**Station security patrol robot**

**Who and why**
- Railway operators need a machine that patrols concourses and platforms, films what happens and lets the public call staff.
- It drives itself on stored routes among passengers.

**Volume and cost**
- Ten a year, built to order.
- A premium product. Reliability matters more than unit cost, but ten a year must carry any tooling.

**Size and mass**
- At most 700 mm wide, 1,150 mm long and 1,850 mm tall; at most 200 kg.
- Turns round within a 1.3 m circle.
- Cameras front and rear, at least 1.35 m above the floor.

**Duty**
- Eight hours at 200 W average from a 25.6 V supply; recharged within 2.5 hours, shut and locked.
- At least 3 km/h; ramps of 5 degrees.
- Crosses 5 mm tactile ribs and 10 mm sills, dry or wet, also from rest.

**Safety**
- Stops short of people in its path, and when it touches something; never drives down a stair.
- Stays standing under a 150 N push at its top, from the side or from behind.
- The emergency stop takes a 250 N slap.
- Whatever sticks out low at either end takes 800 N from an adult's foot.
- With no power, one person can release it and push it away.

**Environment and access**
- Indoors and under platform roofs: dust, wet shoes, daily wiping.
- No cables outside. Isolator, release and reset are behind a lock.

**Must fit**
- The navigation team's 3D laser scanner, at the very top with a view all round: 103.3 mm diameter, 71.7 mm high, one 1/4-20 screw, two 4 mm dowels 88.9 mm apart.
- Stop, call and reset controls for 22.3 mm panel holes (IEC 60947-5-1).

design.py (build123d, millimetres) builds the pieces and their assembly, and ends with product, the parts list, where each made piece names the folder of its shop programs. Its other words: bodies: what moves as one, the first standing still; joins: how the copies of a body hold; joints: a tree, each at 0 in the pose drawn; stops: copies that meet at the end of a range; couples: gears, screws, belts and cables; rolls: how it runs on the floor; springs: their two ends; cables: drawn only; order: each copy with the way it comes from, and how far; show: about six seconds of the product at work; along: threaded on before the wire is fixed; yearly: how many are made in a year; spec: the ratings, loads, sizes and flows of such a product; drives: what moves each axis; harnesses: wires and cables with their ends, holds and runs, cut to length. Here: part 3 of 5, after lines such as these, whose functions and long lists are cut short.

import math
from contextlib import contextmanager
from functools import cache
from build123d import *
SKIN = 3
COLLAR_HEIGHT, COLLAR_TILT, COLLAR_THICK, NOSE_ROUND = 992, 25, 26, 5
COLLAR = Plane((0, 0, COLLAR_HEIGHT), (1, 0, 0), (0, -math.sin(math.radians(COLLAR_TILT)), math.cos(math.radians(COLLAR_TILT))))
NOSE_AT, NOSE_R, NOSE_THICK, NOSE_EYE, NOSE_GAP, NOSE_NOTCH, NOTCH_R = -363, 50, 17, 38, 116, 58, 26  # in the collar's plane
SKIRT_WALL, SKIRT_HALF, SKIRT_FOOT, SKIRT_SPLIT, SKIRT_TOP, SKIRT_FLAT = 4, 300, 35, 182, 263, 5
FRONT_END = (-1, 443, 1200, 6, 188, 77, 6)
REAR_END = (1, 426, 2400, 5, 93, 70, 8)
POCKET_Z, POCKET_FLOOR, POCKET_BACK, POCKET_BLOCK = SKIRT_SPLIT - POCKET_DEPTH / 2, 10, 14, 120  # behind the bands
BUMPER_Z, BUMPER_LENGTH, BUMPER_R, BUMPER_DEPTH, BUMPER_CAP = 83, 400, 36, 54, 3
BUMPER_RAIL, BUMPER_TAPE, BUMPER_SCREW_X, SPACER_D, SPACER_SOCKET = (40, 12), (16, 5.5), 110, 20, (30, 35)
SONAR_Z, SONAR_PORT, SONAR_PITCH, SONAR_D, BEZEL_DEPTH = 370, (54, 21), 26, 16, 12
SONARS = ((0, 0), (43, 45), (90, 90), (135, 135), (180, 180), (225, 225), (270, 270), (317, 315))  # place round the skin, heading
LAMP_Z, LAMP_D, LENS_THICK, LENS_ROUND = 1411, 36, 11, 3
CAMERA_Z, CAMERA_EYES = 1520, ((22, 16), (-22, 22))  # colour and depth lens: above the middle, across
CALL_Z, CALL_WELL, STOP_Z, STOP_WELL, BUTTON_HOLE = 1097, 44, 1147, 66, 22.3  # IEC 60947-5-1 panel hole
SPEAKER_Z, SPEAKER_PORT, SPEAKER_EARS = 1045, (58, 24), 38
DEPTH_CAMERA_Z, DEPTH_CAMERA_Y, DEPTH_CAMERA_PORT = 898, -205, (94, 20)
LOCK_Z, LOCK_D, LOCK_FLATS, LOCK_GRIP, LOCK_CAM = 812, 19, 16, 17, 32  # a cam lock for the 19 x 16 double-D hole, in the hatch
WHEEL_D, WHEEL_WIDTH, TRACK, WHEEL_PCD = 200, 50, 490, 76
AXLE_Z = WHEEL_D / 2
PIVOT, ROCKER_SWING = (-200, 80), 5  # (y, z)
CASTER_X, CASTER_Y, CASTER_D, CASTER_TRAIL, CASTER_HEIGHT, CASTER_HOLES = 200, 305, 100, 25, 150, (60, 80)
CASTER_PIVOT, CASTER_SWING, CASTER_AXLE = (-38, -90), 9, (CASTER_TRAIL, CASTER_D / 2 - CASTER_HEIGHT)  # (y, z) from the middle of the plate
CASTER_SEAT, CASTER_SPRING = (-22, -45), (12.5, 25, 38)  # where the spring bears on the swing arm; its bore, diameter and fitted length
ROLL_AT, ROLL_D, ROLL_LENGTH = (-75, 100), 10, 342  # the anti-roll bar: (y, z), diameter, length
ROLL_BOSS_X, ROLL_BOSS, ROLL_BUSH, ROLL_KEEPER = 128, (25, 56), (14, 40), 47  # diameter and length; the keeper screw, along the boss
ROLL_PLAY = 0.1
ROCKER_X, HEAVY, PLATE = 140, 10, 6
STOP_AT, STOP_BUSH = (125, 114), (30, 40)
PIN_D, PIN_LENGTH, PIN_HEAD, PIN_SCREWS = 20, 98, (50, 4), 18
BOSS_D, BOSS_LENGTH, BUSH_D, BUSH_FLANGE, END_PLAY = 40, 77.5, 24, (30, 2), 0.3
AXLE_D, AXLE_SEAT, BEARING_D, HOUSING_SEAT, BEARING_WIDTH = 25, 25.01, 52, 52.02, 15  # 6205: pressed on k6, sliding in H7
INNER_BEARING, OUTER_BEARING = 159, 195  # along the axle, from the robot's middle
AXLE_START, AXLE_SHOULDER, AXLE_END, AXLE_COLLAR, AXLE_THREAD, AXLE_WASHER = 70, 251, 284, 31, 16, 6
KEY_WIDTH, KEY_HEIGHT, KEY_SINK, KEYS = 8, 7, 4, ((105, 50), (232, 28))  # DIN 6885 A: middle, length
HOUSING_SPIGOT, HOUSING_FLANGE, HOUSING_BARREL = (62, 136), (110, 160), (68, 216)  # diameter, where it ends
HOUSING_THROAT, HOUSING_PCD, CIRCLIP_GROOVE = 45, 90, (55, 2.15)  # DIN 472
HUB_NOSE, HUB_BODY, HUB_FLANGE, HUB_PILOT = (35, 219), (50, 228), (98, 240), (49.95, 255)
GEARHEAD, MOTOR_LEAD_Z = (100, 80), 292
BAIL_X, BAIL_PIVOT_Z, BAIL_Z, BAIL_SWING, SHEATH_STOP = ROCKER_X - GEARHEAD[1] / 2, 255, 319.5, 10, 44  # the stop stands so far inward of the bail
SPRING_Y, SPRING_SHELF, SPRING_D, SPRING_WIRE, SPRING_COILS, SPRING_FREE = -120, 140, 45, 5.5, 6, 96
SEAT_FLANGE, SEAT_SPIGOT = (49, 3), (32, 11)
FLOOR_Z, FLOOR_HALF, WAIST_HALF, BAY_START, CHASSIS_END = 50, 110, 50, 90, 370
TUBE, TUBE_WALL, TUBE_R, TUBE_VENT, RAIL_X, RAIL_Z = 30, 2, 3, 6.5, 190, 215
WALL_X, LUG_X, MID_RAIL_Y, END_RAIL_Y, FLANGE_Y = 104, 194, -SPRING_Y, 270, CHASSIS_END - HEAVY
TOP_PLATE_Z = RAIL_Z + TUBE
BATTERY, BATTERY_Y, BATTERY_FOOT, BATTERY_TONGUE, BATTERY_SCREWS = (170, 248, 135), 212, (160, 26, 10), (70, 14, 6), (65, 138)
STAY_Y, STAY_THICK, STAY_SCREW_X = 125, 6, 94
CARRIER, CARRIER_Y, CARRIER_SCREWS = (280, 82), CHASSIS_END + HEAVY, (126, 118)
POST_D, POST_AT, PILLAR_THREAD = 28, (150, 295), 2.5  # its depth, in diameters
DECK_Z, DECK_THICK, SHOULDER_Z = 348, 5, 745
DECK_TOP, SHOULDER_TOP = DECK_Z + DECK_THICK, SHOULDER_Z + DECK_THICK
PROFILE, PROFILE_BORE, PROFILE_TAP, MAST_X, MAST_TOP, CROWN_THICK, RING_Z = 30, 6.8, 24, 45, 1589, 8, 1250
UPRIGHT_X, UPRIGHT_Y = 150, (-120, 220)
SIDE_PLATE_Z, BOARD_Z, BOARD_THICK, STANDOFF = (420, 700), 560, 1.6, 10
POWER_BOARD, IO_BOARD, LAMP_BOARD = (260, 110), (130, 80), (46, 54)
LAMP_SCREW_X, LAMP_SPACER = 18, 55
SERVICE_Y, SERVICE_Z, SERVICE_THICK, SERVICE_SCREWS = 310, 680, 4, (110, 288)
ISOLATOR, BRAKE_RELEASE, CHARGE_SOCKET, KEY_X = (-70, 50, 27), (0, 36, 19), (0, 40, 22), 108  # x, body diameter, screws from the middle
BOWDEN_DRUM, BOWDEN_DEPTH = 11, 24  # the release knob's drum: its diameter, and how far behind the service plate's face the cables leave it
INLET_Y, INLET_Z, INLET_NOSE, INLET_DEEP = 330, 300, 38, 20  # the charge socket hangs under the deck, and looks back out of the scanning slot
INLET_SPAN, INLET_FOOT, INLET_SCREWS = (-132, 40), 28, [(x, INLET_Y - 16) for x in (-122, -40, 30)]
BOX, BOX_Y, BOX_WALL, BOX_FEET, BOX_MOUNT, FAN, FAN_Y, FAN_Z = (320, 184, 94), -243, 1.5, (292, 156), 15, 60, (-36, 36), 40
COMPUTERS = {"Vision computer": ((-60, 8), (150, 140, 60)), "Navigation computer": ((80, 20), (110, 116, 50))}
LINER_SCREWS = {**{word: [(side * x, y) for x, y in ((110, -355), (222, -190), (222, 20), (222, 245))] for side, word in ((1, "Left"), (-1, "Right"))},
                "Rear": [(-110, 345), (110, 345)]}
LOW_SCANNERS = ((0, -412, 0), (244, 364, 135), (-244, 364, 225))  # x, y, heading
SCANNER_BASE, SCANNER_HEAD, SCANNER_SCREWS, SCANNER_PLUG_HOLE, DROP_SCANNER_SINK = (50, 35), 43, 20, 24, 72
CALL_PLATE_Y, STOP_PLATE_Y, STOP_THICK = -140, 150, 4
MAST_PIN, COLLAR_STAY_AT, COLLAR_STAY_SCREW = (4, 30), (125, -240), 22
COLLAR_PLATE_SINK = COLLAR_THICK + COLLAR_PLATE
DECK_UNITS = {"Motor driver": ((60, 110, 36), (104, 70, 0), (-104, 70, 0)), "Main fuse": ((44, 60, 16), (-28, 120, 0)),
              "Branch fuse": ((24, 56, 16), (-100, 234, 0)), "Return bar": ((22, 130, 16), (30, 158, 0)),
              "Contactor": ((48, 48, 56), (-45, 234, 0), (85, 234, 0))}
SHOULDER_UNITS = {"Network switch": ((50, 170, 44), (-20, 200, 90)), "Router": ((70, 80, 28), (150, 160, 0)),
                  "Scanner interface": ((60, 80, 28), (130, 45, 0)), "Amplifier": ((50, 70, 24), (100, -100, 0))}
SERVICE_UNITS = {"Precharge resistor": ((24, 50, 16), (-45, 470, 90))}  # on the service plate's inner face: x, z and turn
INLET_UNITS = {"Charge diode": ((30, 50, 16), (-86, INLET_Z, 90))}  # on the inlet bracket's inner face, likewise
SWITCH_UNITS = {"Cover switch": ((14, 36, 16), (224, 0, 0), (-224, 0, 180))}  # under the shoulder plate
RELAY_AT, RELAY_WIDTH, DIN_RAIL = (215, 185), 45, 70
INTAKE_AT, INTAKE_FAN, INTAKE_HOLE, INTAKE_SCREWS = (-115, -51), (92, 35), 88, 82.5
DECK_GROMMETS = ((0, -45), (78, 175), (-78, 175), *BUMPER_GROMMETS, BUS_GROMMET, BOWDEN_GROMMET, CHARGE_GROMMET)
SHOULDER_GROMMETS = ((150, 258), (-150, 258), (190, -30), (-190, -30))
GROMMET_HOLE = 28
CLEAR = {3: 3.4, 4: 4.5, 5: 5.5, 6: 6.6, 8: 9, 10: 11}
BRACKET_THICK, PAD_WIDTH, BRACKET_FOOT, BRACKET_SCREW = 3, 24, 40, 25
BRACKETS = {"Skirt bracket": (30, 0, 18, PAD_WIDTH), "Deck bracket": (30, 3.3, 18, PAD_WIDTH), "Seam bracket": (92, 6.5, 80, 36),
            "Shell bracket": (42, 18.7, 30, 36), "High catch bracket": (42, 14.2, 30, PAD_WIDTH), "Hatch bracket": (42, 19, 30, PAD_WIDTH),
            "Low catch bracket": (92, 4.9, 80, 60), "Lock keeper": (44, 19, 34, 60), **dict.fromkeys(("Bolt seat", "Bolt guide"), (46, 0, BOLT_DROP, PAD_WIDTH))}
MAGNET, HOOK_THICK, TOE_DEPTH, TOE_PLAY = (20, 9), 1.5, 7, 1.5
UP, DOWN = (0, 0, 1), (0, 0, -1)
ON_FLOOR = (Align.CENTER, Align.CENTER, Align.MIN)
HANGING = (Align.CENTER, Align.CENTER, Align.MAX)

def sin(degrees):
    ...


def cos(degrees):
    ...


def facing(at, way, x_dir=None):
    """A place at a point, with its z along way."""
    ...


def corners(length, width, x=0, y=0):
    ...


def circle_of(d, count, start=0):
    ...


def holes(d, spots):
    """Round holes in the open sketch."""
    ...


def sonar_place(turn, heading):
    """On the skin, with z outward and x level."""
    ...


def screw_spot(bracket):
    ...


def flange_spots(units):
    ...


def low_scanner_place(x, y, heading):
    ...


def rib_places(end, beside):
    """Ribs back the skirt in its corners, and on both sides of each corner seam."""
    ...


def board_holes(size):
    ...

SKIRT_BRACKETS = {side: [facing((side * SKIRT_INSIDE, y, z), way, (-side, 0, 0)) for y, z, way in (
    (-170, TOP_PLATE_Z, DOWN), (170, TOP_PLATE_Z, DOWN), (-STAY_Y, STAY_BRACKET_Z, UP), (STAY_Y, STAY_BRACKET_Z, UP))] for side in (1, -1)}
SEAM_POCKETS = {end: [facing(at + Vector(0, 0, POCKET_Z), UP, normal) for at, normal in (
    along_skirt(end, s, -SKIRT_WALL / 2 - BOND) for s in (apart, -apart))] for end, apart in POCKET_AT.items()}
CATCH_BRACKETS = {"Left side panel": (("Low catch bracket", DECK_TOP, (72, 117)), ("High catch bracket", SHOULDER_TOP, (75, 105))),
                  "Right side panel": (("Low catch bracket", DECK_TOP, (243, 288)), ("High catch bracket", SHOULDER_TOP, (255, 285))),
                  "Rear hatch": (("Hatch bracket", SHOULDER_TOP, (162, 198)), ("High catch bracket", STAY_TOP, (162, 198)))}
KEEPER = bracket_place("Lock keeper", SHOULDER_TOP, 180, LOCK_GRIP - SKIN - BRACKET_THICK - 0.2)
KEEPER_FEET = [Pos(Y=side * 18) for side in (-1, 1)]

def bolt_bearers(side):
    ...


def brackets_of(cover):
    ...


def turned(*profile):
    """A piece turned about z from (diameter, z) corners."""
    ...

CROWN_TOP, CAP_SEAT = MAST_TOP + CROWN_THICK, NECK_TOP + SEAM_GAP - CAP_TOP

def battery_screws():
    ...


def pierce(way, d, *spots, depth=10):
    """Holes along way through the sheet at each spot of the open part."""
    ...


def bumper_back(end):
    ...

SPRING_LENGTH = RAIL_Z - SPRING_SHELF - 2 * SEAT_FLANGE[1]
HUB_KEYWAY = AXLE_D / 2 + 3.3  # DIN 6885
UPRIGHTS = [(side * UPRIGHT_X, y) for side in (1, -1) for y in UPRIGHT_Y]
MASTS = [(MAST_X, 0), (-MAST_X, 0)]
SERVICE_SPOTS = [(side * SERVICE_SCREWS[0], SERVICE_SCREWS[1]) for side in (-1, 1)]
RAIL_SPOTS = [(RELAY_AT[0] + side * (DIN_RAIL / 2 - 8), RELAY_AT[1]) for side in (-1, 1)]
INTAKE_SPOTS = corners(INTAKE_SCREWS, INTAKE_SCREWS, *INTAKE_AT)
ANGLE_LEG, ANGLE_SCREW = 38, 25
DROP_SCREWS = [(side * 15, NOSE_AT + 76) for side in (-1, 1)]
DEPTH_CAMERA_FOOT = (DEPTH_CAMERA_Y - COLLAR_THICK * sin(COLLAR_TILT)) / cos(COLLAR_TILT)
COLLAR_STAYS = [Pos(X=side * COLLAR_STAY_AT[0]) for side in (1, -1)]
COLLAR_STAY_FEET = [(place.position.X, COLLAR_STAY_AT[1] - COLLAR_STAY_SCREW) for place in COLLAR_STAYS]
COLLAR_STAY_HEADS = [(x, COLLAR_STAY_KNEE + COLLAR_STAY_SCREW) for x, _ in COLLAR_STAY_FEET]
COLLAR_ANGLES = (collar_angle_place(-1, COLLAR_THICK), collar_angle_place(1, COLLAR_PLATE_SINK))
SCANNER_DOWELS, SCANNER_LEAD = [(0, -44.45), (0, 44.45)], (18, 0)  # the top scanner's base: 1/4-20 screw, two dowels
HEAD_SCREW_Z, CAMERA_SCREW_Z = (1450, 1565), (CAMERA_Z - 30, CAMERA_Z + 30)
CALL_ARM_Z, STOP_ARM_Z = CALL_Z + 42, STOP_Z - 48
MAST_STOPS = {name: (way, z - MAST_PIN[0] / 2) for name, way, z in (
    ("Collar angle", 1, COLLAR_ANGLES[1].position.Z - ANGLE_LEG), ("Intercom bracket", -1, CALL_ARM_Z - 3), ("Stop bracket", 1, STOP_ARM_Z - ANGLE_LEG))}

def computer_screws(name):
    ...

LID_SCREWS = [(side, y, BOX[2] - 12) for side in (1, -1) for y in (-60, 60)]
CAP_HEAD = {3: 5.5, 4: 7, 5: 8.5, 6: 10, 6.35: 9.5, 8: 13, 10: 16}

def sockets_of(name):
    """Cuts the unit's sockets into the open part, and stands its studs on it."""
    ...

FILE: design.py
def make_gearmotor_output():
    with BuildPart() as sleeve:
        with BuildSketch(Plane.XY.offset(-6)):
            Circle(20)
            Circle(AXLE_D / 2, mode=Mode.SUBTRACT)
            Rectangle(HUB_KEYWAY, KEY_WIDTH, align=(Align.MIN, Align.CENTER), mode=Mode.SUBTRACT)
        extrude(amount=6 - GEARHEAD[1])
        with BuildSketch(Plane.XY.offset(-GEARHEAD[1] / 2)):
            Circle(30)
            Circle(18, mode=Mode.SUBTRACT)
        extrude(amount=7, both=True)
    return sleeve.part


def make_drive_wheel():
    """A urethane tyre on a dished iron centre."""
    half, bore = WHEEL_WIDTH / 2, HUB_BODY[0]
    blank = turned((bore, -5), (140, -5), (150, -half), (WHEEL_D, -half), (WHEEL_D, half), (150, half), (140, 5), (bore, 5))
    with BuildPart() as wheel:
        add(blank)
        fillet(wheel.edges().filter_by(GeomType.CIRCLE).group_by(SortBy.RADIUS)[-1], 7)
        with Locations(*circle_of(WHEEL_PCD, 5)):
            Hole(CLEAR[8] / 2)
    return wheel.part


def ring(bore, outside, length):
    return turned((bore, 0), (outside, 0), (outside, length), (bore, length))


def make_bearing_inner_ring():
    return ring(AXLE_D, 33.6, BEARING_WIDTH)


def make_bearing_outer_ring():
    return ring(33.7, BEARING_D, BEARING_WIDTH)


def make_circlip():
    with BuildPart() as clip:
        with BuildSketch():
            Circle(CIRCLIP_GROOVE[0] / 2)
            Circle(23, mode=Mode.SUBTRACT)
            Rectangle(40, 12, align=(Align.MIN, Align.CENTER), mode=Mode.SUBTRACT)
        extrude(amount=2)
    return clip.part


def key(length):
    with BuildPart() as feather:
        with BuildSketch(Plane.YZ):
            SlotOverall(length, KEY_WIDTH + 0.02, rotation=90)  # tight, as in a P9 keyway
        extrude(amount=KEY_HEIGHT)
    return feather.part


def make_gearhead_key():
    return key(KEYS[0][1])


def make_hub_key():
    return key(KEYS[1][1])


def make_axle_washer():
    return ring(17, 40, AXLE_WASHER)


def hexagon(across, high, bore):
    with BuildPart() as nut:
        with BuildSketch():
            RegularPolygon(across / 2, 6, major_radius=False)
            Circle(bore / 2, mode=Mode.SUBTRACT)
        extrude(amount=high)
    return nut.part


def make_axle_nut():
    body = hexagon(24, 14.8, AXLE_THREAD)
    with BuildPart() as nut:
        add(body)
        Cylinder(11, 19.6, align=ON_FLOOR)
        Hole(AXLE_THREAD / 2)
    return nut.part

def make_pivot_bush():
    flange, thick = BUSH_FLANGE
    return turned((PIN_D + 0.02, thick), (flange, thick), (flange, 0), (BUSH_D + 0.04, 0), (BUSH_D + 0.04, -18), (PIN_D + 0.02, -18))


def make_roll_bush():
    """It is reamed once it is pressed in, so that the drawn bar slides in it."""
    return ring(ROLL_D + ROLL_PLAY, ROLL_BUSH[0] + 0.04, ROLL_BUSH[1])


SHIM_PACK = LUG_X - WALL_X - PLATE - BOSS_LENGTH - 2 * BUSH_FLANGE[1] - END_PLAY


def make_pivot_shim():
    """The pack is made up to suit the fork as it is welded, which may be 2 mm off either way."""
    return ring(PIN_D + 0.1, 28, SHIM_PACK)


def make_stop_bush():
    return ring(10.2, *STOP_BUSH)


def make_caster_plate():
    with BuildPart() as plate:
        with BuildSketch():
            RectangleRounded(CASTER_HOLES[0] + 22, CASTER_HOLES[1] + 22, 8)
            holes(CLEAR[8], corners(*CASTER_HOLES))
        extrude(amount=-4)
        Cylinder(34, 10, align=HANGING)
        Cylinder(8, 18, align=HANGING)
    return plate.part


def make_caster_fork():
    """The swivel head. Its cheeks end the arm's swing, and its lip holds the spring's preload."""
    (y, z), (bore, d, length), (pin_y, pin_z) = CASTER_SEAT, CASTER_SPRING, CASTER_PIVOT
    front, bump = y - length - 4, pin_y + (y - pin_y) * cos(CASTER_SWING) - (z + d / 2 - pin_z) * sin(CASTER_SWING)
    with BuildPart() as fork:
        with BuildSketch(Plane.YZ):
            Polygon((front, -14), (front, z - 17), (pin_y - 9, pin_z - 10), (pin_y + 9, pin_z - 10), (pin_y + 9, pin_z + 8), (bump, pin_z + 14), (bump, -14), align=None)
        extrude(amount=18.4, both=True)
        with Locations((0, y - length, -22)):
            Box(29, 60, 100, align=(Align.CENTER, Align.MIN, Align.MAX), mode=Mode.SUBTRACT)
        with Locations((0, y + 5, -14)):
            Box(30, 5, 24, align=(Align.CENTER, Align.MIN, Align.MAX))
        with Locations((0, 0, -10.05)):
            Cylinder(36, 12, align=HANGING)
            Cylinder(8.05, 8, align=HANGING, mode=Mode.SUBTRACT)
        with Locations((0, y - length, z)):
            Cylinder(bore / 2 - 0.5, 7, rotation=(90, 0, 0))
        with Locations((0, *CASTER_PIVOT)):
            Cylinder(5, 45, rotation=(0, 90, 0))
    return fork.part


def make_caster_arm():
    (y, z), (bore, d, _), (pin_y, pin_z), (axle_y, axle_z) = CASTER_SEAT, CASTER_SPRING, CASTER_PIVOT, CASTER_AXLE
    with BuildPart() as arm:
        with BuildSketch(Plane.YZ) as cheeks:
            Polygon((pin_y - 12, pin_z + 10), (pin_y - 12, pin_z - 10), (axle_y + 13, axle_z - 15), (axle_y + 13, axle_z + 8),
                    (y + 10, z + d / 2), (y, z + d / 2), (y, pin_z + 20), align=None)
            fillet(cheeks.vertices().sort_by(Axis.Y)[:4], 8)
        extrude(amount=22, both=True)
        Box(37, 300, 300, mode=Mode.SUBTRACT)
        with Locations((0, y, z)):
            Box(44, 5, d, align=(Align.CENTER, Align.MIN, Align.CENTER))
            Cylinder(bore / 2 - 0.5, 7, rotation=(90, 0, 0))
        with Locations((0, *CASTER_AXLE)):
            Cylinder(6, 45, rotation=(0, 90, 0))
        pierce((1, 0, 0), 10.1, (0, *CASTER_PIVOT), depth=50)
    return arm.part


def make_caster_spring():
    return ring(*CASTER_SPRING)


def make_caster_wheel():
    with BuildPart() as wheel:
        Cylinder(CASTER_D / 2, 32)
        fillet(wheel.edges().filter_by(GeomType.CIRCLE), 7)
        Cylinder(13, 36.8)
        Hole(6.04)
    return wheel.part


def make_planar_scanner():
    with BuildPart() as scanner:
        with BuildSketch():
            RectangleRounded(SCANNER_BASE[0], SCANNER_BASE[0], 5)
        extrude(amount=SCANNER_BASE[1])
        Cylinder(SCANNER_HEAD / 2, 54, align=ON_FLOOR)
        Cylinder(16.5, 70, align=ON_FLOOR)
        pierce(UP, 3, (-SCANNER_SCREWS, 0, 0), (SCANNER_SCREWS, 0, 0), depth=14)
    return scanner.part


def make_top_scanner():
    blank = turned((0, 9), (6.35, 9), (6.35, 0), (103.3, 0), (103.3, 19), (101, 19), (101, 57), (103.3, 57), (103.3, 69), (98, 71.7), (0, 71.7))
    with BuildPart() as scanner:
        add(blank)
        pierce(UP, 4.1, *[(x, y, 0) for x, y in SCANNER_DOWELS], depth=11)
    return scanner.part


def make_dowel():
    return turned((0, 0), (3.4, 0), (4.04, 0.6), (4.04, 11.4), (3.4, 12), (0, 12))


def make_mast_pin():
    d, length = MAST_PIN
    return turned((2.4, 0), (d - 0.6, 0), (d + 0.04, 0.7), (d + 0.04, length), (2.4, length))


def make_ai_camera():
    with BuildPart() as camera:
        with BuildSketch():
            RectangleRounded(44, 84, 6)
        extrude(amount=58)
        for up, d in CAMERA_EYES:
            with Locations((0, up)):
                Cylinder(d / 2 - 1, 70, align=ON_FLOOR)
        pierce(UP, 4, *[(0, z - CAMERA_Z, 0) for z in CAMERA_SCREW_Z], depth=14)
        sockets_of("AI camera")
    return camera.part


def make_depth_camera():
    with BuildPart() as camera:
        with BuildSketch():
            RectangleRounded(90, 25, 5)
        extrude(amount=21)
        pierce(UP, 9, *[(x, 0, 21) for x in (-33, -12, 12, 33)], depth=2)
        pierce(UP, 3, (-22.5, 0, 0), (22.5, 0, 0))
        sockets_of("Depth camera")
    return camera.part


def make_ultrasonic_unit():
    with BuildPart() as unit:
        with BuildSketch():
            SlotOverall(48, 20)
        extrude(amount=-1.6)
        Box(10, 6.6, 8, align=HANGING)
        with GridLocations(SONAR_PITCH, 0, 2, 1):
            Cylinder(SONAR_D / 2, BEZEL_DEPTH, align=ON_FLOOR)
        pierce(UP, SONAR_D - 4, (-SONAR_PITCH / 2, 0, BEZEL_DEPTH), (SONAR_PITCH / 2, 0, BEZEL_DEPTH), depth=8)
        sockets_of("Ultrasonic unit")
    return unit.part


def make_speaker():
    with BuildPart() as speaker:
        with BuildSketch():
            SlotOverall(2 * SPEAKER_EARS + 12, 32)
            holes(CLEAR[3], [(-SPEAKER_EARS, 0), (SPEAKER_EARS, 0)])
        extrude(amount=2)
        with BuildSketch():
            SlotOverall(64, 28)
        extrude(amount=11, taper=15)
        Cylinder(10, 20, align=ON_FLOOR)
    return speaker.part


def make_call_button():
    return turned((0, -32), (20, -32), (20, -14), (22, -14), (22, 0), (29, 0), (29, 14), (24, 14), (24, 19), (20, 21), (0, 21))


def make_stop_button():
    blank = turned((0, -32), (20, -32), (20, -14), (22, -14), (22, 0), (30, 0), (30, 12), (20, 12), (20, 22), (40, 22), (40, 36), (0, 36))
    with BuildPart() as button:
        add(blank)
        fillet(button.edges().sort_by(Axis.Z)[-1], 7)
    return button.part


def make_key_switch():
    barrel = turned((0, -32), (20, -32), (20, -14), (22, -14), (22, 0), (29, 0), (29, 10), (0, 10))
    with BuildPart() as switch:
        add(barrel)
        Box(2.5, 18, 32, align=ON_FLOOR)
    return switch.part


def make_button_nut():
    return hexagon(27, 4, 22)


def panel_unit(name, d, screws, deep, nose=14):
    with BuildPart() as unit:
        with BuildSketch():
            RectangleRounded(2 * screws + 12, 2 * screws + 12, 5)
            holes(CLEAR[4], [(-screws, screws), (screws, -screws)])
        extrude(amount=5)
        Cylinder(d / 2, deep, align=HANGING)
        Cylinder(d / 2, nose, align=ON_FLOOR)
        sockets_of(name)
    return unit.part


def make_isolator():
    body = panel_unit("Isolator", *ISOLATOR[1:], 45)
    with BuildPart() as isolator:
        add(body)
        Box(12, 48, 32, align=ON_FLOOR)
    return isolator.part


def make_brake_release():
    body = panel_unit("Brake release", *BRAKE_RELEASE[1:], 40)
    with BuildPart() as release:
        add(body)
        pierce(UP, BOWDEN_DRUM + 0.1, (0, 0, 14), depth=88)
        pierce((0, 1, 0), 2, *[(side * 5, -10, -BOWDEN_DEPTH) for side in (-1, 1)], depth=20)
    return release.part


def make_brake_knob():
    with BuildPart() as knob:
        with Locations((0, 0, 14.05)):
            Box(12, 64, 18, align=ON_FLOOR)
            Cylinder(BOWDEN_DRUM / 2, 43, align=HANGING)
        fillet(knob.edges().filter_by(Axis.Z).group_by(Axis.Z)[-1], 4)
    return knob.part


def make_lock_barrel():
    blank = turned((12.1, -LOCK_GRIP + 0.1), (LOCK_D, -LOCK_GRIP + 0.1), (LOCK_D, 0), (23, 0), (23, 1), (20, 3), (15.1, 3), (15.1, 1), (12.1, 1))
    with BuildPart() as barrel:
        add(blank)
        with GridLocations(LOCK_FLATS + 4, 0, 2, 1):
            Box(4, LOCK_D, LOCK_GRIP, align=HANGING, mode=Mode.SUBTRACT)
    return barrel.part


def make_lock_plug():
    blank = turned((0, -LOCK_GRIP), (12, -LOCK_GRIP), (12, 1.05), (15, 1.05), (15, 3), (0, 3))
    with BuildPart() as plug:
        add(blank)
        with Locations((0, 0, -LOCK_GRIP)):
            Box(7, 7, 1.8, align=HANGING)
        pierce(UP, 4, (0, 0, -LOCK_GRIP), depth=12)
        Box(2, 8, 20, mode=Mode.SUBTRACT)  # keyway
    return plug.part


def make_lock_cam():
    """On the square of the lock's plug; locked, it points down behind the keeper."""
    with BuildPart() as cam:
        with BuildSketch(Plane.XY.offset(-LOCK_GRIP)):
            with Locations((0, 9)):
                RectangleRounded(18, LOCK_CAM + 9, 6, align=(Align.CENTER, Align.MAX))
            Rectangle(7.1, 7.1, mode=Mode.SUBTRACT)
        extrude(amount=-2)
    return cam.part


def make_lock_nut():
    return hexagon(22, 3, LOCK_D)


def make_charge_socket():
    body = panel_unit("Charge socket", *CHARGE_SOCKET[1:], INLET_DEEP, INLET_NOSE)
    with BuildPart() as socket:
        add(body)
        pierce(UP, 7, *[(x, y, INLET_NOSE) for x, y in circle_of(20, 4, 45)], depth=30)
    return socket.part


def make_bumper_switch():
    with BuildPart() as strip:
        Box(*BUMPER_TAPE[::-1], BUMPER_LENGTH - 16, align=(Align.MIN, Align.CENTER, Align.CENTER))
    return strip.part


def make_din_rail():
    """EN 60715, 35 x 7.5."""
    with BuildPart() as rail:
        with BuildSketch(Plane.YZ):
            Polygon((0, 0), (13.5, 0), (13.5, 6.5), (17.5, 6.5), (17.5, 7.5), (12.5, 7.5), (12.5, 1), (0, 1), align=None)
            mirror(about=Plane.YZ)
        extrude(amount=DIN_RAIL / 2, both=True)
        pierce(UP, CLEAR[4], *[(x - RELAY_AT[0], 0, 0) for x, _ in RAIL_SPOTS])
    return rail.part


def make_safety_relay():
    with BuildPart() as relay:
        with BuildSketch(Plane.YZ):
            Polygon((0, 7.5), (17.55, 7.5), (17.55, 6.45), (15, 6.45), (15, 3), (48, 3), (48, 100), (0, 100), align=None)
            mirror(about=Plane.YZ)
        extrude(amount=RELAY_WIDTH / 2, both=True)
    return relay.part


def make_rubber_mount():
    return turned((0, -6), (5, -6), (5, 0), (20, 0), (20, BOX_MOUNT), (5, BOX_MOUNT), (5, BOX_MOUNT - 8), (0, BOX_MOUNT - 8))


def make_grommet():
    bore, lip = GROMMET_HOLE - 5, GROMMET_HOLE + 4
    return turned((bore, -2), (lip, -2), (lip, 0), (GROMMET_HOLE, 0), (GROMMET_HOLE, DECK_THICK), (lip, DECK_THICK), (lip, DECK_THICK + 2), (bore, DECK_THICK + 2))


TIE_MOUNT_HEIGHT = 6


def make_tie_mount():
    """The bundle lies along x, over the bridge."""
    with BuildPart() as mount:
        Box(19, 19, 2, align=ON_FLOOR)
        Box(12, 7, TIE_MOUNT_HEIGHT, align=ON_FLOOR)
        with Locations((0, 0, 2)):
            Box(6, 7, 2.5, align=ON_FLOOR, mode=Mode.SUBTRACT)
    return mount.part


def make_pot_magnet():
    return turned((4, 0), (MAGNET[0], 0), (MAGNET[0], MAGNET[1] - 1.5), (MAGNET[0] - 3, MAGNET[1]), (0, MAGNET[1]), (0, 7), (4, 7))


def make_slot_nut():
    """z = 0 is the profile's face."""
    with BuildPart() as nut:
        with BuildSketch(Plane.XZ):
            Polygon((0, -0.6), (3.9, -0.6), (3.9, -2.2), (7.6, -2.2), (7.6, -4.6), (4, -8.2), (0, -8.2), align=None)
            mirror(about=Plane.YZ)
        extrude(amount=9, both=True)
        Hole(2.5)
    return nut.part


def make_insert():
    with BuildPart() as insert:
        Cylinder(2.5, 8, align=HANGING)
        Hole(2)
    return insert.part


def make_clinch_nut():
    return turned((4, -0.9), (5.4, -0.9), (5.4, 0), (7.9, 0), (7.9, 2), (4, 2))


def make_bonding_nut():
    body = hexagon(8, 5.2, 5)
    with BuildPart() as nut:
        add(body)
        Cylinder(9, 1.2, align=ON_FLOOR)
        Hole(2.5)
    return nut.part


def make_board_standoff():
    return ring(3, 4.2, STANDOFF)


def make_lamp_spacer():
    return hexagon(5.5, LAMP_SPACER, 3)


def make_screw(kind, d, length):
    shank = [(0, -length), (0.8 * d, -length), (d, 0.1 * d - length)]
    if kind == "Countersunk screw":
        head, top = [(d, -0.62 * d), (2.24 * d, 0)], 0
    elif kind == "Button screw":
        head, top = [(d, 0), (1.9 * d, 0), (1.9 * d, 0.08 * d), (1.6 * d, 0.3 * d), (0.85 * d, 0.55 * d)], 0.55 * d
    else:
        head, top = [(d, 0), (CAP_HEAD[d], 0), (CAP_HEAD[d], d)], d
    blank = turned(*shank, *head, (0, top))
    with BuildPart() as screw:
        add(blank)
        with BuildSketch(Plane.XY.offset(top)):
            RegularPolygon(0.31 * d, 6, major_radius=False)
        extrude(amount=-0.35 * d, mode=Mode.SUBTRACT)
    return screw.part


def make_scanner_screw():
    return make_screw("Cap screw", 6.35, 15.9)


def make_tapping_screw():
    return turned((0, -13), (0.6, -13), (2.9, -10.7), (2.9, 0), (5.5, 0), (5.5, 1.4), (3.6, 2.4), (0, 2.4))


# ---------------------------------------------------------------- where each copy sits, and in what order

PLACES, BODIES, JOINS, JOINTS, STOPS, SPRINGS, DRIVES, WHEELS, COUPLES = {}, {"chassis": []}, [], [], [], [], [], [], []
STEPS = [[]]


def listed(vector):
    return [round(v, 4) for v in Vector(vector)]


def put(piece, *places, way=None, travel=60, body="chassis", join=None, **more):
    """Copies of a piece, fitted in one step from way; join: (copy, how)."""
    places = places or (Location(),)
    known = PLACES.setdefault(piece, [])
    names = [f"{piece}-{len(known) + k + 1}" for k in range(len(places))]
    known += places
    BODIES.setdefault(body, []).extend(names)
    JOINS.extend([name, *join] for name in names if join)
    STEPS[-1].append({"put": list(names), **({"from": listed(way), "travel": travel} if way else {}), **more})
    return names[0] if len(names) == 1 else names


def also(piece, place, body):
    """Another part of the bought unit of the last step."""
    name = put(piece, place, body=body)
    STEPS[-1].pop()
    STEPS[-1][-1]["put"].append(name)
    return name


@contextmanager
def group(name, way=None, travel=100, **more):
    STEPS.append([])
    yield
    steps = STEPS.pop()
    STEPS[-1] += [{"group": name, "steps": steps}, {"put": ["@" + name], **({"from": listed(way), "travel": travel} if way else {}), **more}]


def screws(kind, d, length, way, spots, body="chassis", on=Location(), singly=False):
    """Screws whose heads bear at spots and face way, both given in the place on."""
    places = [on * facing(spot, way) for spot in spots]
    for lot in [[place] for place in places] if singly else [places]:
        put(f"{kind} screw M{d}x{length}", *lot, way=lot[0].z_axis.direction, travel=length + 4, body=body)


def place_of(copy):
    piece, _, number = copy.rpartition("-")
    return PLACES[piece][int(number) - 1]


def outward(side, x, y, z):
    """A place on one side, with z pointing outward and x up."""
    return facing((side * x, y, z), (side, 0, 0), UP)


def at_height(z, spots):
    return [(*tuple(spot)[:2], z) for spot in spots]


def hinge(name, on, moves, at, axis, **more):
    JOINTS.append({"name": name, "type": "hinge", "on": on, "moves": moves, "at": at, "axis": axis, **more})


SIDES = ((1, "left"), (-1, "right"))
ENDS = ((FRONT_END, "Front"), (REAR_END, "Rear"))


SPRING_X, BOSS_X = ROCKER_X + HEAVY / 2, (WALL_X + PLATE + LUG_X - SHIM_PACK) / 2


def weld_chassis():
    """MAG fillet welds, in a jig."""
    floor, rail_z, flanges = put("Floor plate", Pos(Z=FLOOR_Z)), RAIL_Z + TUBE / 2, {1: [], -1: []}
    for (way, *_), word in ENDS:
        put("Battery stop", Rot(Z=90 - 90 * way) * Pos(0, BATTERY_Y - BATTERY[1] / 2 - 0.5, FLOOR_Z + HEAVY), way=UP, join=(floor, "weld"))
        walls = put(f"{word} bay wall", *[Pos(X=side * (WALL_X + PLATE / 2)) for side, _ in SIDES], way=UP, join=(floor, "weld"))
        for (side, _), wall in zip(SIDES, walls):
            out = (side, 0, 0)
            flanges[side].append(put("Bay flange", facing((0, way * (FLANGE_Y + HEAVY / 2), 0), UP, out), way=out, join=(wall, "weld")))
            pad = put("Caster pad", facing((side * CASTER_X, way * CASTER_Y, CASTER_HEIGHT + HEAVY / 2), (0, 0, side * way), out), way=out, join=(wall, "weld"))
            JOINS.append([pad, flanges[side][-1], "weld"])
        rails = put("Cross rail", *[facing((0, way * y, rail_z), (1, 0, 0), DOWN) for y in (MID_RAIL_Y, END_RAIL_Y)], way=UP)
        JOINS.extend([rail, wall, "weld"] for rail in rails for wall in walls)
    for side, _ in SIDES:
        rail = put("Long rail", facing((side * RAIL_X, 0, rail_z), (0, 1, 0), DOWN), way=(side, 0, 0))
        JOINS.extend([rail, other, "weld"] for other in (*[f"Cross rail-{k}" for k in (1, 2, 3, 4)], *flanges[side]))
        put("Pivot lug", Pos(side * (LUG_X + PLATE / 2), *PIVOT), way=DOWN, travel=30, join=(rail, "weld"))
        put("Spring seat", facing((side * SPRING_X, SPRING_Y, RAIL_Z), DOWN), way=DOWN, travel=30, join=("Cross rail-1", "weld"))
    top = put("Top plate", Pos(Z=TOP_PLATE_Z), way=UP)
    JOINS.extend([top, f"Long rail-{k}", "weld"] for k in (1, 2))
    put("Skirt rib", *rib_places(FRONT_END, 220), *rib_places(REAR_END, 235), way=DOWN, travel=4, join=(top, "weld"))
    put("Band lug", *SEAM_POCKETS[FRONT_END], *SEAM_POCKETS[REAR_END], way=DOWN, join=(top, "weld"))


def fit_caster(side, way, name):
    swivel, fork, arm = Pos(side * CASTER_X, way * CASTER_Y, CASTER_HEIGHT), f"{name} fork", f"{name} arm"
    axle, pivot, seat = (swivel.position + (0, *spot) for spot in (CASTER_AXLE, CASTER_PIVOT, CASTER_SEAT))
    put("Caster plate", swivel, way=DOWN, travel=20)
    pair = [also("Caster fork", swivel, fork), also("Caster arm", swivel, arm)]
    SPRINGS.append({"copy": also("Caster spring", facing(seat, (0, -1, 0)), fork), "from": [fork, listed(seat - (0, CASTER_SPRING[2], 0))], "to": [arm, listed(seat)]})
    WHEELS.append([f"{name} caster", also("Caster wheel", facing(axle, (1, 0, 0)), f"{name} caster")])
    screws("Cap", 8, 12, DOWN, at_height(-4, corners(*CASTER_HOLES)), on=swivel, singly=True)
    hinge(f"{name} swivel", "chassis", fork, list(swivel.position), UP)
    hinge(arm, fork, arm, listed(pivot), (1, 0, 0), range=[0, CASTER_SWING], holds_by="load")
    hinge(f"{name} caster", arm, f"{name} caster", listed(axle), (1, 0, 0))
    STOPS.extend({"joint": arm, "at": angle, "between": pair} for angle in (0, CASTER_SWING))


def weld_rocker(side, body):
    plate = put("Rocker", Pos(X=side * SPRING_X), body=body)
    boss = put("Pivot boss", outward(side, BOSS_X, *PIVOT), way=(side, 0, 0), body=body, join=(plate, "weld"))
    put("Spring seat", Pos(side * SPRING_X, SPRING_Y, SPRING_SHELF), way=UP, body=body, join=(plate, "weld"))
    sleeve = put("Roll boss", outward(side, ROLL_BOSS_X, *ROLL_AT), way=(side, 0, 0), body=body, join=(plate, "weld"))
    put("Roll bush", place_of(sleeve), way=(-side, 0, 0), travel=45, body=body, join=(sleeve, "press"))
    for end in (1, -1):
        put("Pivot bush", facing((side * BOSS_X + end * BOSS_LENGTH / 2, *PIVOT), (end, 0, 0)), way=(end, 0, 0), travel=25, body=body, join=(boss, "press"))


def pin_rocker(side, body):
    """A jack under the spring holds the rocker up until its pin and stop are in."""
    put("Pivot shim", outward(side, LUG_X - SHIM_PACK, *PIVOT), way=DOWN)
    head = outward(side, LUG_X + PLATE, *PIVOT)
    put("Pivot pin", head, way=(side, 0, 0), travel=PIN_LENGTH + 5)
    screws("Cap", 5, 10, UP, [(x, 0, PIN_HEAD[1]) for x in (-PIN_SCREWS, PIN_SCREWS)], on=head)
    peg = facing((side * ROCKER_X, *STOP_AT), (-side, 0, 0))
    bush = put("Stop bush", peg, way=(-side, 0, 0), body=body)
    screws("Cap", 10, 50, UP, [(0, 0, STOP_BUSH[1])], body, peg)
    STOPS.extend({"joint": body, "at": angle, "between": [bush, f"Rear bay wall-{1 if side > 0 else 2}"]} for angle in (-ROCKER_SWING, ROCKER_SWING))


def fit_running_gear(side, word):
    """All six wheels are sprung. A rocker's spring (25 N/mm, 680 N) and weight press its drive wheel down with 425 N, so the two
    carry half of the robot; that falls to 370 N at the foot of a 5 degree ramp, which takes 13 of the 17 mm of travel either way.
    Each caster carries 210 to 235 N on its stop, and gives 10 mm at 25 N/mm from 250 N on: with one on a 5 mm rib, all keep 100 N or more.
    Two casters climb that rib with 215 N and a 10 mm sill with 335; the tyres grip with 410 N in reverse at mu 0.6, and 295 at 0.4."""
    rocker, wheel, out, inward = f"{word} rocker", f"{word} wheel", (side, 0, 0), (-side, 0, 0)
    axis = outward(side, 0, 0, AXLE_Z)
    for (way, *_), end in ENDS:
        fit_caster(side, way, f"{word} {end.lower()}")
    hinge(rocker, "chassis", rocker, (side * BOSS_X, *PIVOT), (1, 0, 0), range=[-ROCKER_SWING, ROCKER_SWING], holds_by="load")
    hinge(wheel, rocker, wheel, (side * OUTER_BEARING, 0, AXLE_Z), (1, 0, 0))
    with group(rocker, DOWN, 290):
        weld_rocker(side, rocker)
        with group(f"{word} cartridge", out, 90):
            housing = put("Bearing housing", axis, body=rocker)
            with group(f"{word} axle", out, 150):
                axle = put("Axle", axis, body=wheel)
                for z, way in ((INNER_BEARING, inward), (OUTER_BEARING, out)):
                    if way == out:
                        put("Bearing spacer", axis * Pos(Z=INNER_BEARING + BEARING_WIDTH), way=out, travel=115, body=rocker)
                    put("Bearing inner ring", axis * Pos(Z=z), way=way, travel=110, body=wheel, join=(axle, "press"))
                    also("Bearing outer ring", axis * Pos(Z=z), rocker)
            put("Circlip", axis * Pos(Z=OUTER_BEARING + BEARING_WIDTH + 0.05), way=out, travel=80, body=rocker, join=(housing, "snap"))
            for piece, (middle, _) in zip(("Gearhead key", "Hub key"), KEYS):
                put(piece, axis * Pos(AXLE_D / 2 - KEY_SINK, 0, middle), way=UP, travel=12, body=wheel, join=(axle, "press"))
        motor = put("Gearmotor", axis * Pos(Z=ROCKER_X), way=inward, travel=80, body=rocker)
        # 0.8 Nm x 30 x 0.8 at 3000 rpm; the driver limits the peak. 590 degrees a second is 3.7 km/h.
        DRIVES.append({"joint": wheel, "by": [motor, also("Gearmotor output", axis * Pos(Z=ROCKER_X), wheel)], "rated": 19, "peak": 40, "speed": 590, "brake": True})
        bail = also("Brake bail", Pos(side * BAIL_X, 0, BAIL_PIVOT_Z), f"{word} bail")
        hinge(f"{word} bail", rocker, f"{word} bail", listed(place_of(bail).position), (0, -side, 0), range=[0, BAIL_SWING])
        COUPLES.append({"follows": f"{word} bail", "drive": "brake release", "ratio": BAIL_SWING / 180, "cable": True})
        screws("Cap", 8, 35, UP, at_height(HOUSING_FLANGE[1], circle_of(HOUSING_PCD, 4, 45)), rocker, axis)
        foot = Vector(side * SPRING_X, SPRING_Y, SPRING_SHELF + SEAT_FLANGE[1])
        SPRINGS.append({"copy": put("Arm spring", Pos(foot), way=UP, travel=20, body=rocker), "from": [rocker, list(foot)], "to": ["chassis", list(foot + (0, 0, SPRING_LENGTH))]})
    pin_rocker(side, rocker)


def fit_roll_bar():
    """It passes 22 N from one drive wheel to the other for each millimetre between their heights, so the wide track of the
    drive wheels bears a side push: 150 N at the crown lean the robot 1 degree."""
    bar = put("Roll bar", outward(1, 0, *ROLL_AT), way=(1, 0, 0), travel=ROLL_LENGTH + 20, body="left rocker")
    left, right = ([f"{word} rocker", [side * ROLL_LENGTH / 2, *ROLL_AT]] for side, word in SIDES)
    SPRINGS.append({"copy": bar, "from": left, "to": right})
    for side, word in SIDES:
        screws("Cap", 6, 16, (-1, 0, 0), [(-ROLL_BOSS[0] / 2, 0, ROLL_KEEPER)], f"{word} rocker", outward(side, ROLL_BOSS_X, *ROLL_AT))


def fit_wheel(side, wheel):
    axis, out = outward(side, 0, 0, AXLE_Z), (side, 0, 0)
    put("Wheel hub", axis, way=out, travel=80, body=wheel)
    put("Axle washer", axis * Pos(Z=HUB_PILOT[1]), way=out, body=wheel)
    put("Axle nut", axis * Pos(Z=HUB_PILOT[1] + AXLE_WASHER), way=out, body=wheel)
    WHEELS.append([wheel, put("Drive wheel", axis * Pos(Z=TRACK / 2), way=out, travel=70, body=wheel)])
    screws("Cap", 8, 20, UP, at_height(TRACK / 2 + 5, circle_of(WHEEL_PCD, 5)), wheel, axis)


def fit_base():
    put("Slot post", *[Pos(spot) for spot in at_height(TOP_PLATE_Z + PLATE, corners(2 * POST_AT[0], 2 * POST_AT[1]))], way=UP)
    screws("Cap", 8, 20, DOWN, at_height(TOP_PLATE_Z, corners(2 * POST_AT[0], 2 * POST_AT[1])))
    for side, word in SIDES:
        fit_running_gear(side, word)
    fit_roll_bar()
    for side, word in SIDES:
        fit_wheel(side, f"{word} wheel")
    for (way, *_), word in ENDS:
        turn = Rot(Z=90 - 90 * way)
        put("Battery", turn * Pos(0, BATTERY_Y, FLOOR_Z + HEAVY), way=(0, way, 0), travel=330)
        screws("Cap", 8, 20, UP, [(x, y, FLOOR_Z + HEAVY + BATTERY_FOOT[2]) for x, y in battery_screws() if y * way > 0])
        with group(f"{word.lower()} carrier", (0, way, 0), 80):
            carrier = put("Bumper carrier", turn)
            put("Bumper socket", *[upright_face(side * BUMPER_SCREW_X, way * CARRIER_Y, BUMPER_Z) for side, _ in SIDES], way=(0, way, 0), travel=20, join=(carrier, "weld"))
        screws("Cap", 8, 20, (0, way, 0), [(side * CARRIER_SCREWS[0], way * CARRIER_Y, CARRIER_SCREWS[1]) for side, _ in SIDES])
    put("Skirt stay", Pos(0, -STAY_Y, FLOOR_Z), Pos(0, STAY_Y, FLOOR_Z), way=DOWN, travel=20)
    screws("Cap", 6, 16, DOWN, at_height(FLOOR_Z - STAY_THICK, corners(2 * STAY_SCREW_X, 2 * STAY_Y)))


def fit_units(units, on):
    for name, (_, *places) in units.items():
        put(name, *[on * Pos(x, y) * Rot(Z=turn) for x, y, turn in places], way=on.z_axis.direction, travel=30)
    screws("Button", 4, 10, UP, at_height(3, flange_spots(units)), on=on)


def fit_panel_unit(piece, x, y, z, reach):
    place = upright_face(x, y, z)
    unit = put(piece, place, way=(0, 1, 0), travel=70)
    if piece == "Brake release":
        hinge("brake release", "chassis", "brake knob", (x, y, z), (0, 1, 0), range=[0, 180], holds_by=[unit, also("Brake knob", place, "brake knob")])
    screws("Button", 4, 10, (0, 1, 0), [(x + k * reach, y + 5, z + k * reach) for k in (-1, 1)])


def fit_inlet():
    """The robot is charged with all its covers shut and locked."""
    with group("charge inlet", DOWN, 30):
        put("Inlet bracket")
        fit_panel_unit("Charge socket", CHARGE_SOCKET[0], INLET_Y, INLET_Z, CHARGE_SOCKET[2])
        fit_units(INLET_UNITS, facing((0, INLET_Y - BRACKET_THICK, 0), (0, -1, 0), (1, 0, 0)))
    screws("Button", 5, 8, DOWN, at_height(DECK_Z - BRACKET_THICK, INLET_SCREWS))


def fit_service_plate():
    with group("service plate", UP, 30):
        put("Service plate")
        for piece, (x, _, reach) in (("Isolator", ISOLATOR), ("Brake release", BRAKE_RELEASE)):
            fit_panel_unit(piece, x, SERVICE_Y, SERVICE_Z, reach)
        fit_button("Key switch", upright_face(KEY_X, SERVICE_Y, SERVICE_Z), SERVICE_THICK)
        fit_units(SERVICE_UNITS, facing((0, SERVICE_Y - SERVICE_THICK, 0), (0, -1, 0), (1, 0, 0)))
    screws("Button", 5, 10, DOWN, at_height(DECK_Z, SERVICE_SPOTS))


def fit_deck():
    with group("deck", UP, 110):
        deck = put("Deck", Pos(Z=DECK_Z))
        put("Grommet", *[Pos(spot) for spot in at_height(DECK_Z, DECK_GROMMETS)], way=UP, travel=15, join=(deck, "snap"))
        put("Upright", *[Pos(spot) for spot in at_height(DECK_TOP, UPRIGHTS)], way=UP)
        put("Mast", *[Pos(spot) for spot in at_height(DECK_TOP, MASTS)], way=UP)
        screws("Cap", 8, 25, DOWN, at_height(DECK_Z, UPRIGHTS + MASTS))
        places = [low_scanner_place(*scanner) for scanner in LOW_SCANNERS]
        put("Planar scanner", *places, way=DOWN)
        screws("Button", 3, 10, UP, [(place * Pos(side * SCANNER_SCREWS, 0, -DECK_THICK)).position for place in places for side, _ in SIDES])
        fit_units(DECK_UNITS, Pos(Z=DECK_TOP))
        fit_service_plate()
        fit_inlet()
    screws("Cap", 8, 20, UP, at_height(DECK_TOP, corners(2 * POST_AT[0], 2 * POST_AT[1])))
    # It draws air from under the skirt, past batteries and motors, and the air leaves by the deck's slots and under the cap:
    # 150 W warm 45 m3/h by 10 K.
    put("Intake fan", Pos(*INTAKE_AT, DECK_TOP), way=UP)
    screws("Cap", 4, 40, UP, at_height(DECK_TOP + INTAKE_FAN[1], INTAKE_SPOTS))
    put("DIN rail", Pos(*RELAY_AT, DECK_TOP), way=UP)
    screws("Button", 4, 6, UP, at_height(DECK_TOP + 1, RAIL_SPOTS))
    put("Rubber mount", *[Pos(spot) for spot in at_height(DECK_TOP, corners(*BOX_FEET, y=BOX_Y))], way=UP, travel=20)
    box = Pos(0, BOX_Y, DECK_TOP + BOX_MOUNT)
    with group("control box", UP, 40):
        tray = put("Control box", box)
        for side, _ in SIDES:
            put("Clinch nut", *[box * facing((side * (BOX[0] / 2 - BOX_WALL), y, z), (-side, 0, 0)) for s, y, z in LID_SCREWS if s == side], way=(-side, 0, 0), travel=10, join=(tray, "press"))
        put("Fan", *[box * facing((BOX[0] / 2, y, FAN_Z), (1, 0, 0), (0, 1, 0)) for y in FAN_Y], way=(1, 0, 0))
        screws("Button", 4, 10, (-1, 0, 0), [(BOX[0] / 2 - BOX_WALL, y + k * 25, FAN_Z + k * 25) for y in FAN_Y for k in (-1, 1)], on=box)
        for name, (spot, _) in COMPUTERS.items():
            put(name, box * Pos(*spot, BOX_WALL), way=UP, travel=100)
            screws("Button", 4, 8, DOWN, computer_screws(name), on=box)
    screws("Button", 5, 8, UP, at_height(BOX_WALL, corners(*BOX_FEET)), on=box)
    put("Control box lid", box, way=UP, travel=40)
    for side, _ in SIDES:
        screws("Button", 4, 8, (side, 0, 0), [(side * (BOX[0] / 2 + BOX_WALL), y, z) for s, y, z in LID_SCREWS if s == side], on=box)


def upright_face(x, y, z):
    """A place that looks forward (y < 0) or back, with its y up."""
    return facing((x, y, z), (0, y, 0), (-y, 0, 0))


def fit_button(piece, place, grip):
    way = place.z_axis.direction
    put(piece, place, way=way, travel=90)
    put("Button nut", place * Pos(Z=-grip - 4), way=-way, travel=35)


def mast_nuts(way, z):
    put("Slot nut", *[upright_face(x, way * PROFILE / 2, z) for x, _ in MASTS], way=UP, travel=MAST_TOP + 20 - z)


def mast_screws(way, *heights):
    screws("Button", 5, 10, (0, way, 0), [(x, way * (PROFILE / 2 + 3), z) for x, _ in MASTS for z in heights])

def mast_pins(bracket):
    """Driven through each mast's core; the bracket is set down on them before it is clamped."""
    way, z = MAST_STOPS[bracket]
    for k, (x, _) in enumerate(MASTS, 1):
        put("Mast pin", facing((x, -way * 6, z), (0, way, 0)), way=(0, way, 0), travel=MAST_PIN[1], join=(f"Mast-{k}", "press"))


def fix_to_masts(way, z):
    mast_nuts(way, z)
    mast_screws(way, z)


def side_plate_place(side):
    return facing((side * (UPRIGHT_X + PROFILE / 2), sum(UPRIGHT_Y) / 2, BOARD_Z), (side, 0, 0), (0, side, 0))


def fit_frame():
    span, high = UPRIGHT_Y[1] - UPRIGHT_Y[0], SIDE_PLATE_Z[1] - SIDE_PLATE_Z[0] - 40
    for side, word, size in ((1, "Power", POWER_BOARD), (-1, "Signal", IO_BOARD)):
        place, out = side_plate_place(side), (side, 0, 0)
        with group(f"{word.lower()} plate", out, 30):
            plate = put(f"{word} plate", place)
            put("Board standoff", *[place * Pos(spot) for spot in board_holes(size)], way=(-side, 0, 0), travel=15, join=(plate, "press"))
            put(f"{word} board", place * Pos(Z=STANDOFF), way=out, travel=20)
            screws("Button", 3, 8, UP, at_height(STANDOFF + BOARD_THICK, board_holes(size)), on=place)
        for y in (-high / 2, high / 2):
            put("Slot nut", *[place * Pos(x, y) for x in (-span / 2, span / 2)], way=UP, travel=SHOULDER_Z + 20 - BOARD_Z - y)
            screws("Button", 5, 10, UP, [(x, y, 3) for x in (-span / 2, span / 2)], on=place)
    put("Safety relay", Pos(*RELAY_AT, DECK_TOP), way=(1, 0, 0), join=("DIN rail-1", "clamp"))
    shoulder = put("Shoulder plate", Pos(Z=SHOULDER_Z), way=UP, travel=MAST_TOP + 10 - SHOULDER_Z)
    screws("Cap", 8, 25, UP, at_height(SHOULDER_TOP, UPRIGHTS))
    screws("Button", 5, 10, UP, at_height(SHOULDER_TOP, SERVICE_SPOTS))
    put("Grommet", *[Pos(spot) for spot in at_height(SHOULDER_Z, SHOULDER_GROMMETS)], way=UP, travel=15, join=(shoulder, "snap"))
    for way in (-1, 1):
        put("Mast gusset", Rot(Z=90 - 90 * way) * Pos(0, PROFILE / 2, SHOULDER_TOP), way=(0, way, 0), travel=20)
        screws("Button", 5, 8, UP, [(x, way * (PROFILE / 2 + ANGLE_SCREW), SHOULDER_TOP + 3) for x, _ in MASTS])
        fix_to_masts(way, SHOULDER_TOP + ANGLE_SCREW)
    fit_units(SHOULDER_UNITS, Pos(Z=SHOULDER_TOP))
    fit_units(SWITCH_UNITS, facing((0, 0, SHOULDER_Z), DOWN, (1, 0, 0)))
    for kind, place in (*bolt_bearers(1), *bolt_bearers(-1)):
        put(kind, place, way=DOWN, travel=10)
        screw_brackets([place])


def fit_mast():
    sloping, normal = Location(COLLAR), COLLAR.z_dir
    mast_pins("Collar angle")
    with group("collar plate", UP, 700):
        plate = put("Collar plate", sloping)
        put("Neck gasket", sloping, way=normal, travel=20, join=(plate, "glue"))
        for place in COLLAR_ANGLES:
            put("Collar angle", place, way=place.z_axis.direction, travel=20)
            screws("Button", 5, 8, UP, [(x, ANGLE_SCREW, 3) for x, _ in MASTS], on=place)
        put("Collar stay", *COLLAR_STAYS, way=-normal, travel=20)
        screws("Button", 5, 8, DOWN, at_height(-COLLAR_PLATE_SINK - BRACKET_THICK, COLLAR_STAY_HEADS), on=sloping)
        put("Drop scanner bracket", sloping, way=-normal, travel=20)
        screws("Button", 4, 6, DOWN, at_height(-COLLAR_PLATE_SINK - 2, DROP_SCREWS), on=sloping)
        put("Planar scanner", sloping * Pos(0, NOSE_AT, -DROP_SCANNER_SINK), way=-COLLAR.y_dir)
        screws("Button", 3, 8, DOWN, [(side * SCANNER_SCREWS, NOSE_AT, -DROP_SCANNER_SINK - 2) for side, _ in SIDES], on=sloping)
        put("Depth camera bracket", way=normal, travel=20)
        screws("Button", 4, 6, UP, [(side * 20, DEPTH_CAMERA_FOOT + 36, 2 - COLLAR_THICK) for side, _ in SIDES], on=sloping)
        put("Depth camera", upright_face(0, DEPTH_CAMERA_Y, DEPTH_CAMERA_Z), way=(0, -1, 0), travel=20)
        screws("Button", 3, 6, (0, 1, 0), [(side * 22.5, DEPTH_CAMERA_Y + 2, DEPTH_CAMERA_Z) for side, _ in SIDES])
    screws("Button", 5, 10, DOWN, at_height(SHOULDER_Z, COLLAR_STAY_FEET))
    for way, place in zip((-1, 1), COLLAR_ANGLES):
        fix_to_masts(way, place.position.Z - way * ANGLE_SCREW)
    mast_pins("Intercom bracket")
    with group("intercom", (0, -1, 0), 20):
        put("Intercom bracket")
        put("Speaker grille", way=(0, -1, 0), travel=20)
        back = facing((0, CALL_PLATE_Y + 3, SPEAKER_Z), (0, 1, 0), (1, 0, 0))
        put("Speaker", back, way=(0, 1, 0), travel=20)
        put("Tapping screw", *[back * Pos(side * SPEAKER_EARS, 0, 2) for side, _ in SIDES], way=(0, 1, 0), travel=20)
        put("Call well", way=(0, -1, 0), travel=20)
        fit_button("Call button", upright_face(0, CALL_PLATE_Y - 2, CALL_Z), 5)
    fix_to_masts(-1, CALL_ARM_Z + ANGLE_SCREW)
    mast_pins("Stop bracket")
    with group("stop button", (0, 1, 0), 10):
        put("Stop bracket")
        put("Stop well", way=(0, 1, 0), travel=20)
        fit_button("Stop button", upright_face(0, STOP_PLATE_Y + 2, STOP_Z), STOP_THICK + 2)
    mast_nuts(1, STOP_ARM_Z - ANGLE_SCREW)
    screws("Button", 5, 12, (0, 1, 0), [(x, PROFILE / 2 + STOP_THICK, STOP_ARM_Z - ANGLE_SCREW) for x, _ in MASTS])
    with group("mast ring", UP, MAST_TOP + 10 - RING_Z):
        put("Mast ring", Pos(Z=RING_Z))
        put("Mast gusset", Pos(0, PROFILE / 2, RING_Z + DECK_THICK), way=UP, travel=20)
        screws("Button", 5, 8, UP, [(x, PROFILE / 2 + ANGLE_SCREW, RING_Z + DECK_THICK + 3) for x, _ in MASTS])
    fix_to_masts(1, RING_Z + DECK_THICK + ANGLE_SCREW)
    for way in (-1, 1):
        for z in HEAD_SCREW_Z:
            mast_nuts(way, z)
    crown = put("Crown plate", Pos(Z=CROWN_TOP), way=UP, travel=20)
    screws("Countersunk", 8, 25, UP, at_height(CROWN_TOP - 0.04, MASTS))
    put("Dowel", *[Pos(spot) for spot in at_height(MAST_TOP, SCANNER_DOWELS)], way=UP, travel=15, join=(crown, "press"))
    put("Top scanner", Pos(Z=CROWN_TOP), way=UP, travel=20)
    put("Scanner screw", facing((0, 0, MAST_TOP), DOWN), way=DOWN, travel=20)
    for (way, *_), word in ENDS:
        out, back, face = (0, way, 0), (0, -way, 0), way * (PROFILE / 2 + 3)
        with group(f"{word.lower()} head", out, 20):
            put("Head plate", Rot(Z=90 + 90 * way))
            put("AI camera", upright_face(0, face, CAMERA_Z), way=out, travel=20)
            screws("Button", 4, 8, back, [(0, way * PROFILE / 2, z) for z in CAMERA_SCREW_Z])
            put("Lamp spacer", *[upright_face(side * LAMP_SCREW_X, face, LAMP_Z) for side, _ in SIDES], way=out, travel=20)
            screws("Button", 3, 8, back, [(side * LAMP_SCREW_X, way * PROFILE / 2, LAMP_Z) for side, _ in SIDES])
            put("Lamp board", upright_face(0, face + way * LAMP_SPACER, LAMP_Z), way=out, travel=20)
            screws("Button", 3, 8, out, [(side * LAMP_SCREW_X, face + way * (LAMP_SPACER + BOARD_THICK), LAMP_Z) for side, _ in SIDES])
        mast_screws(way, *HEAD_SCREW_Z)


def screw_brackets(places):
    for place in places:
        screws("Button", 5, 8, UP, [(BRACKET_SCREW, 0, BRACKET_THICK)], on=place)


def fit_liner():
    """The room between top plate and deck stays open all round until its wiring is laid and tried. The liner's three parts then slide in
    between the scanners, and are screwed from above; with the skirt off."""
    for word, way in (("Rear", (0, 1, 0)), ("Left", (1, -0.05, 0)), ("Right", (-1, -0.05, 0))):
        with group(f"{word.lower()} liner", way, 320):
            liner = put(f"{word} slot liner")
            put("Bonding nut", *[facing(spot, DOWN) for spot in at_height(DECK_Z - SKIN, LINER_SCREWS[word])], way=DOWN, travel=10, join=(liner, "glue"))
        screws("Button", 5, 16, UP, at_height(DECK_TOP, LINER_SCREWS[word]))


def fit_skirt():
    """Brackets are bonded to the covers with methacrylate adhesive; ABS is joined to ABS with solvent cement.
    A battery is changed from the end, with the robot on its wheels: the skirt end draws off with its bumper after the two screws in
    its pockets, and parts at the bumper's plug; two screws free the carrier, and two plugs and two screws the module."""
    for side, word in SIDES:
        with group(f"{word} skirt", (side, 0, 0), 60):
            cover = put("Skirt side", Pos(X=side * (SKIRT_HALF - SKIRT_WALL / 2)))
            put("Skirt bracket", *SKIRT_BRACKETS[side], way=(-side, 0, 0), travel=20, join=(cover, "glue"))
        screw_brackets(SKIRT_BRACKETS[side][:2])
        screws("Button", 5, 8, DOWN, map(screw_spot, SKIRT_BRACKETS[side][2:]))
    for end, word in ENDS:
        way = end[0]
        out, back = (0, way, 0), (0, -way, 0)
        with group(f"{word.lower()} skirt", out, 200):
            lower = put(f"{word} lower band")
            pockets = put(f"{word} seam pocket", *SEAM_POCKETS[end], way=back, travel=20, join=(lower, "glue"))
            upper = put(f"{word} upper band", way=out, travel=40)
            JOINS.extend([upper, pocket, "glue"] for pocket in pockets)
            strip = put(f"{word} end strip", way=out, travel=40, join=(lower, "glue"))
            with group(f"{word.lower()} bumper", out, 100):
                place = facing((0, way * bumper_back(end), BUMPER_Z), (1, 0, 0), out)
                rail = put("Bumper rail", place)
                put(f"{word} bumper spacer", *[facing((side * BUMPER_SCREW_X, way * bumper_back(end), BUMPER_Z), back) for side, _ in SIDES], way=back, travel=20, join=(strip, "glue"))
                screws("Countersunk", 8, 25, out, [(side * BUMPER_SCREW_X, way * (bumper_back(end) + BUMPER_RAIL[1] - 0.04), BUMPER_Z) for side, _ in SIDES])
                put("Bumper switch", place * Pos(X=BUMPER_RAIL[1]), way=out, travel=20, join=(rail, "glue"))
                foam = put("Bumper foam", place, way=out, travel=30, join=(rail, "glue"))
                for side, _ in SIDES:
                    put("Bumper cap", place * Pos(Z=side * (BUMPER_LENGTH - BUMPER_CAP) / 2), way=(side, 0, 0), travel=10, join=(foam, "glue"))
        for pocket in SEAM_POCKETS[end]:
            screws("Button", 5, 10, (1, 0, 0), [(-POCKET_FLOOR, 0, 0)], on=pocket)


SONAR_COPIES = {}


def bond_sonars(name, sonars):
    cover = put(name)
    for k in sonars:
        place = sonar_place(*SONARS[k]) * Pos(Z=-1 if k % 2 else 0)
        bezel = put("Sonar bezel", place, way=place.z_axis.direction, travel=20, join=(cover, "glue"))
        SONAR_COPIES[k] = put("Ultrasonic unit", place * Pos(Z=-BEZEL_DEPTH), way=-place.z_axis.direction, travel=20, join=(bezel, "glue"))
    return cover


def catch_place(kind, bracket):
    """On the pad of a bracket: z outward, y up the cover."""
    _, lean, pad, _ = BRACKETS[kind]
    return bracket * facing((pad * sin(lean), 0, pad * cos(lean)), (-cos(lean), 0, sin(lean)), (0, -1, 0))


def fit_catches():
    for name in CATCH_BRACKETS:
        for k, (kind, place) in enumerate(brackets_of(name)):
            pad = catch_place(kind, place)
            with group(f"{name.lower()} catch {k + 1}", place.z_axis.direction, 10):
                put(kind, place)
                put("Pot magnet", pad, way=pad.z_axis.direction, travel=10)
                screws("Button", 4, 8, DOWN, [(0, 0, -BRACKET_THICK)], on=pad)
        screw_brackets([place for _, place in brackets_of(name)])
    put("Lock keeper", KEEPER, way=UP, travel=10)
    screw_brackets([KEEPER * foot for foot in KEEPER_FEET])
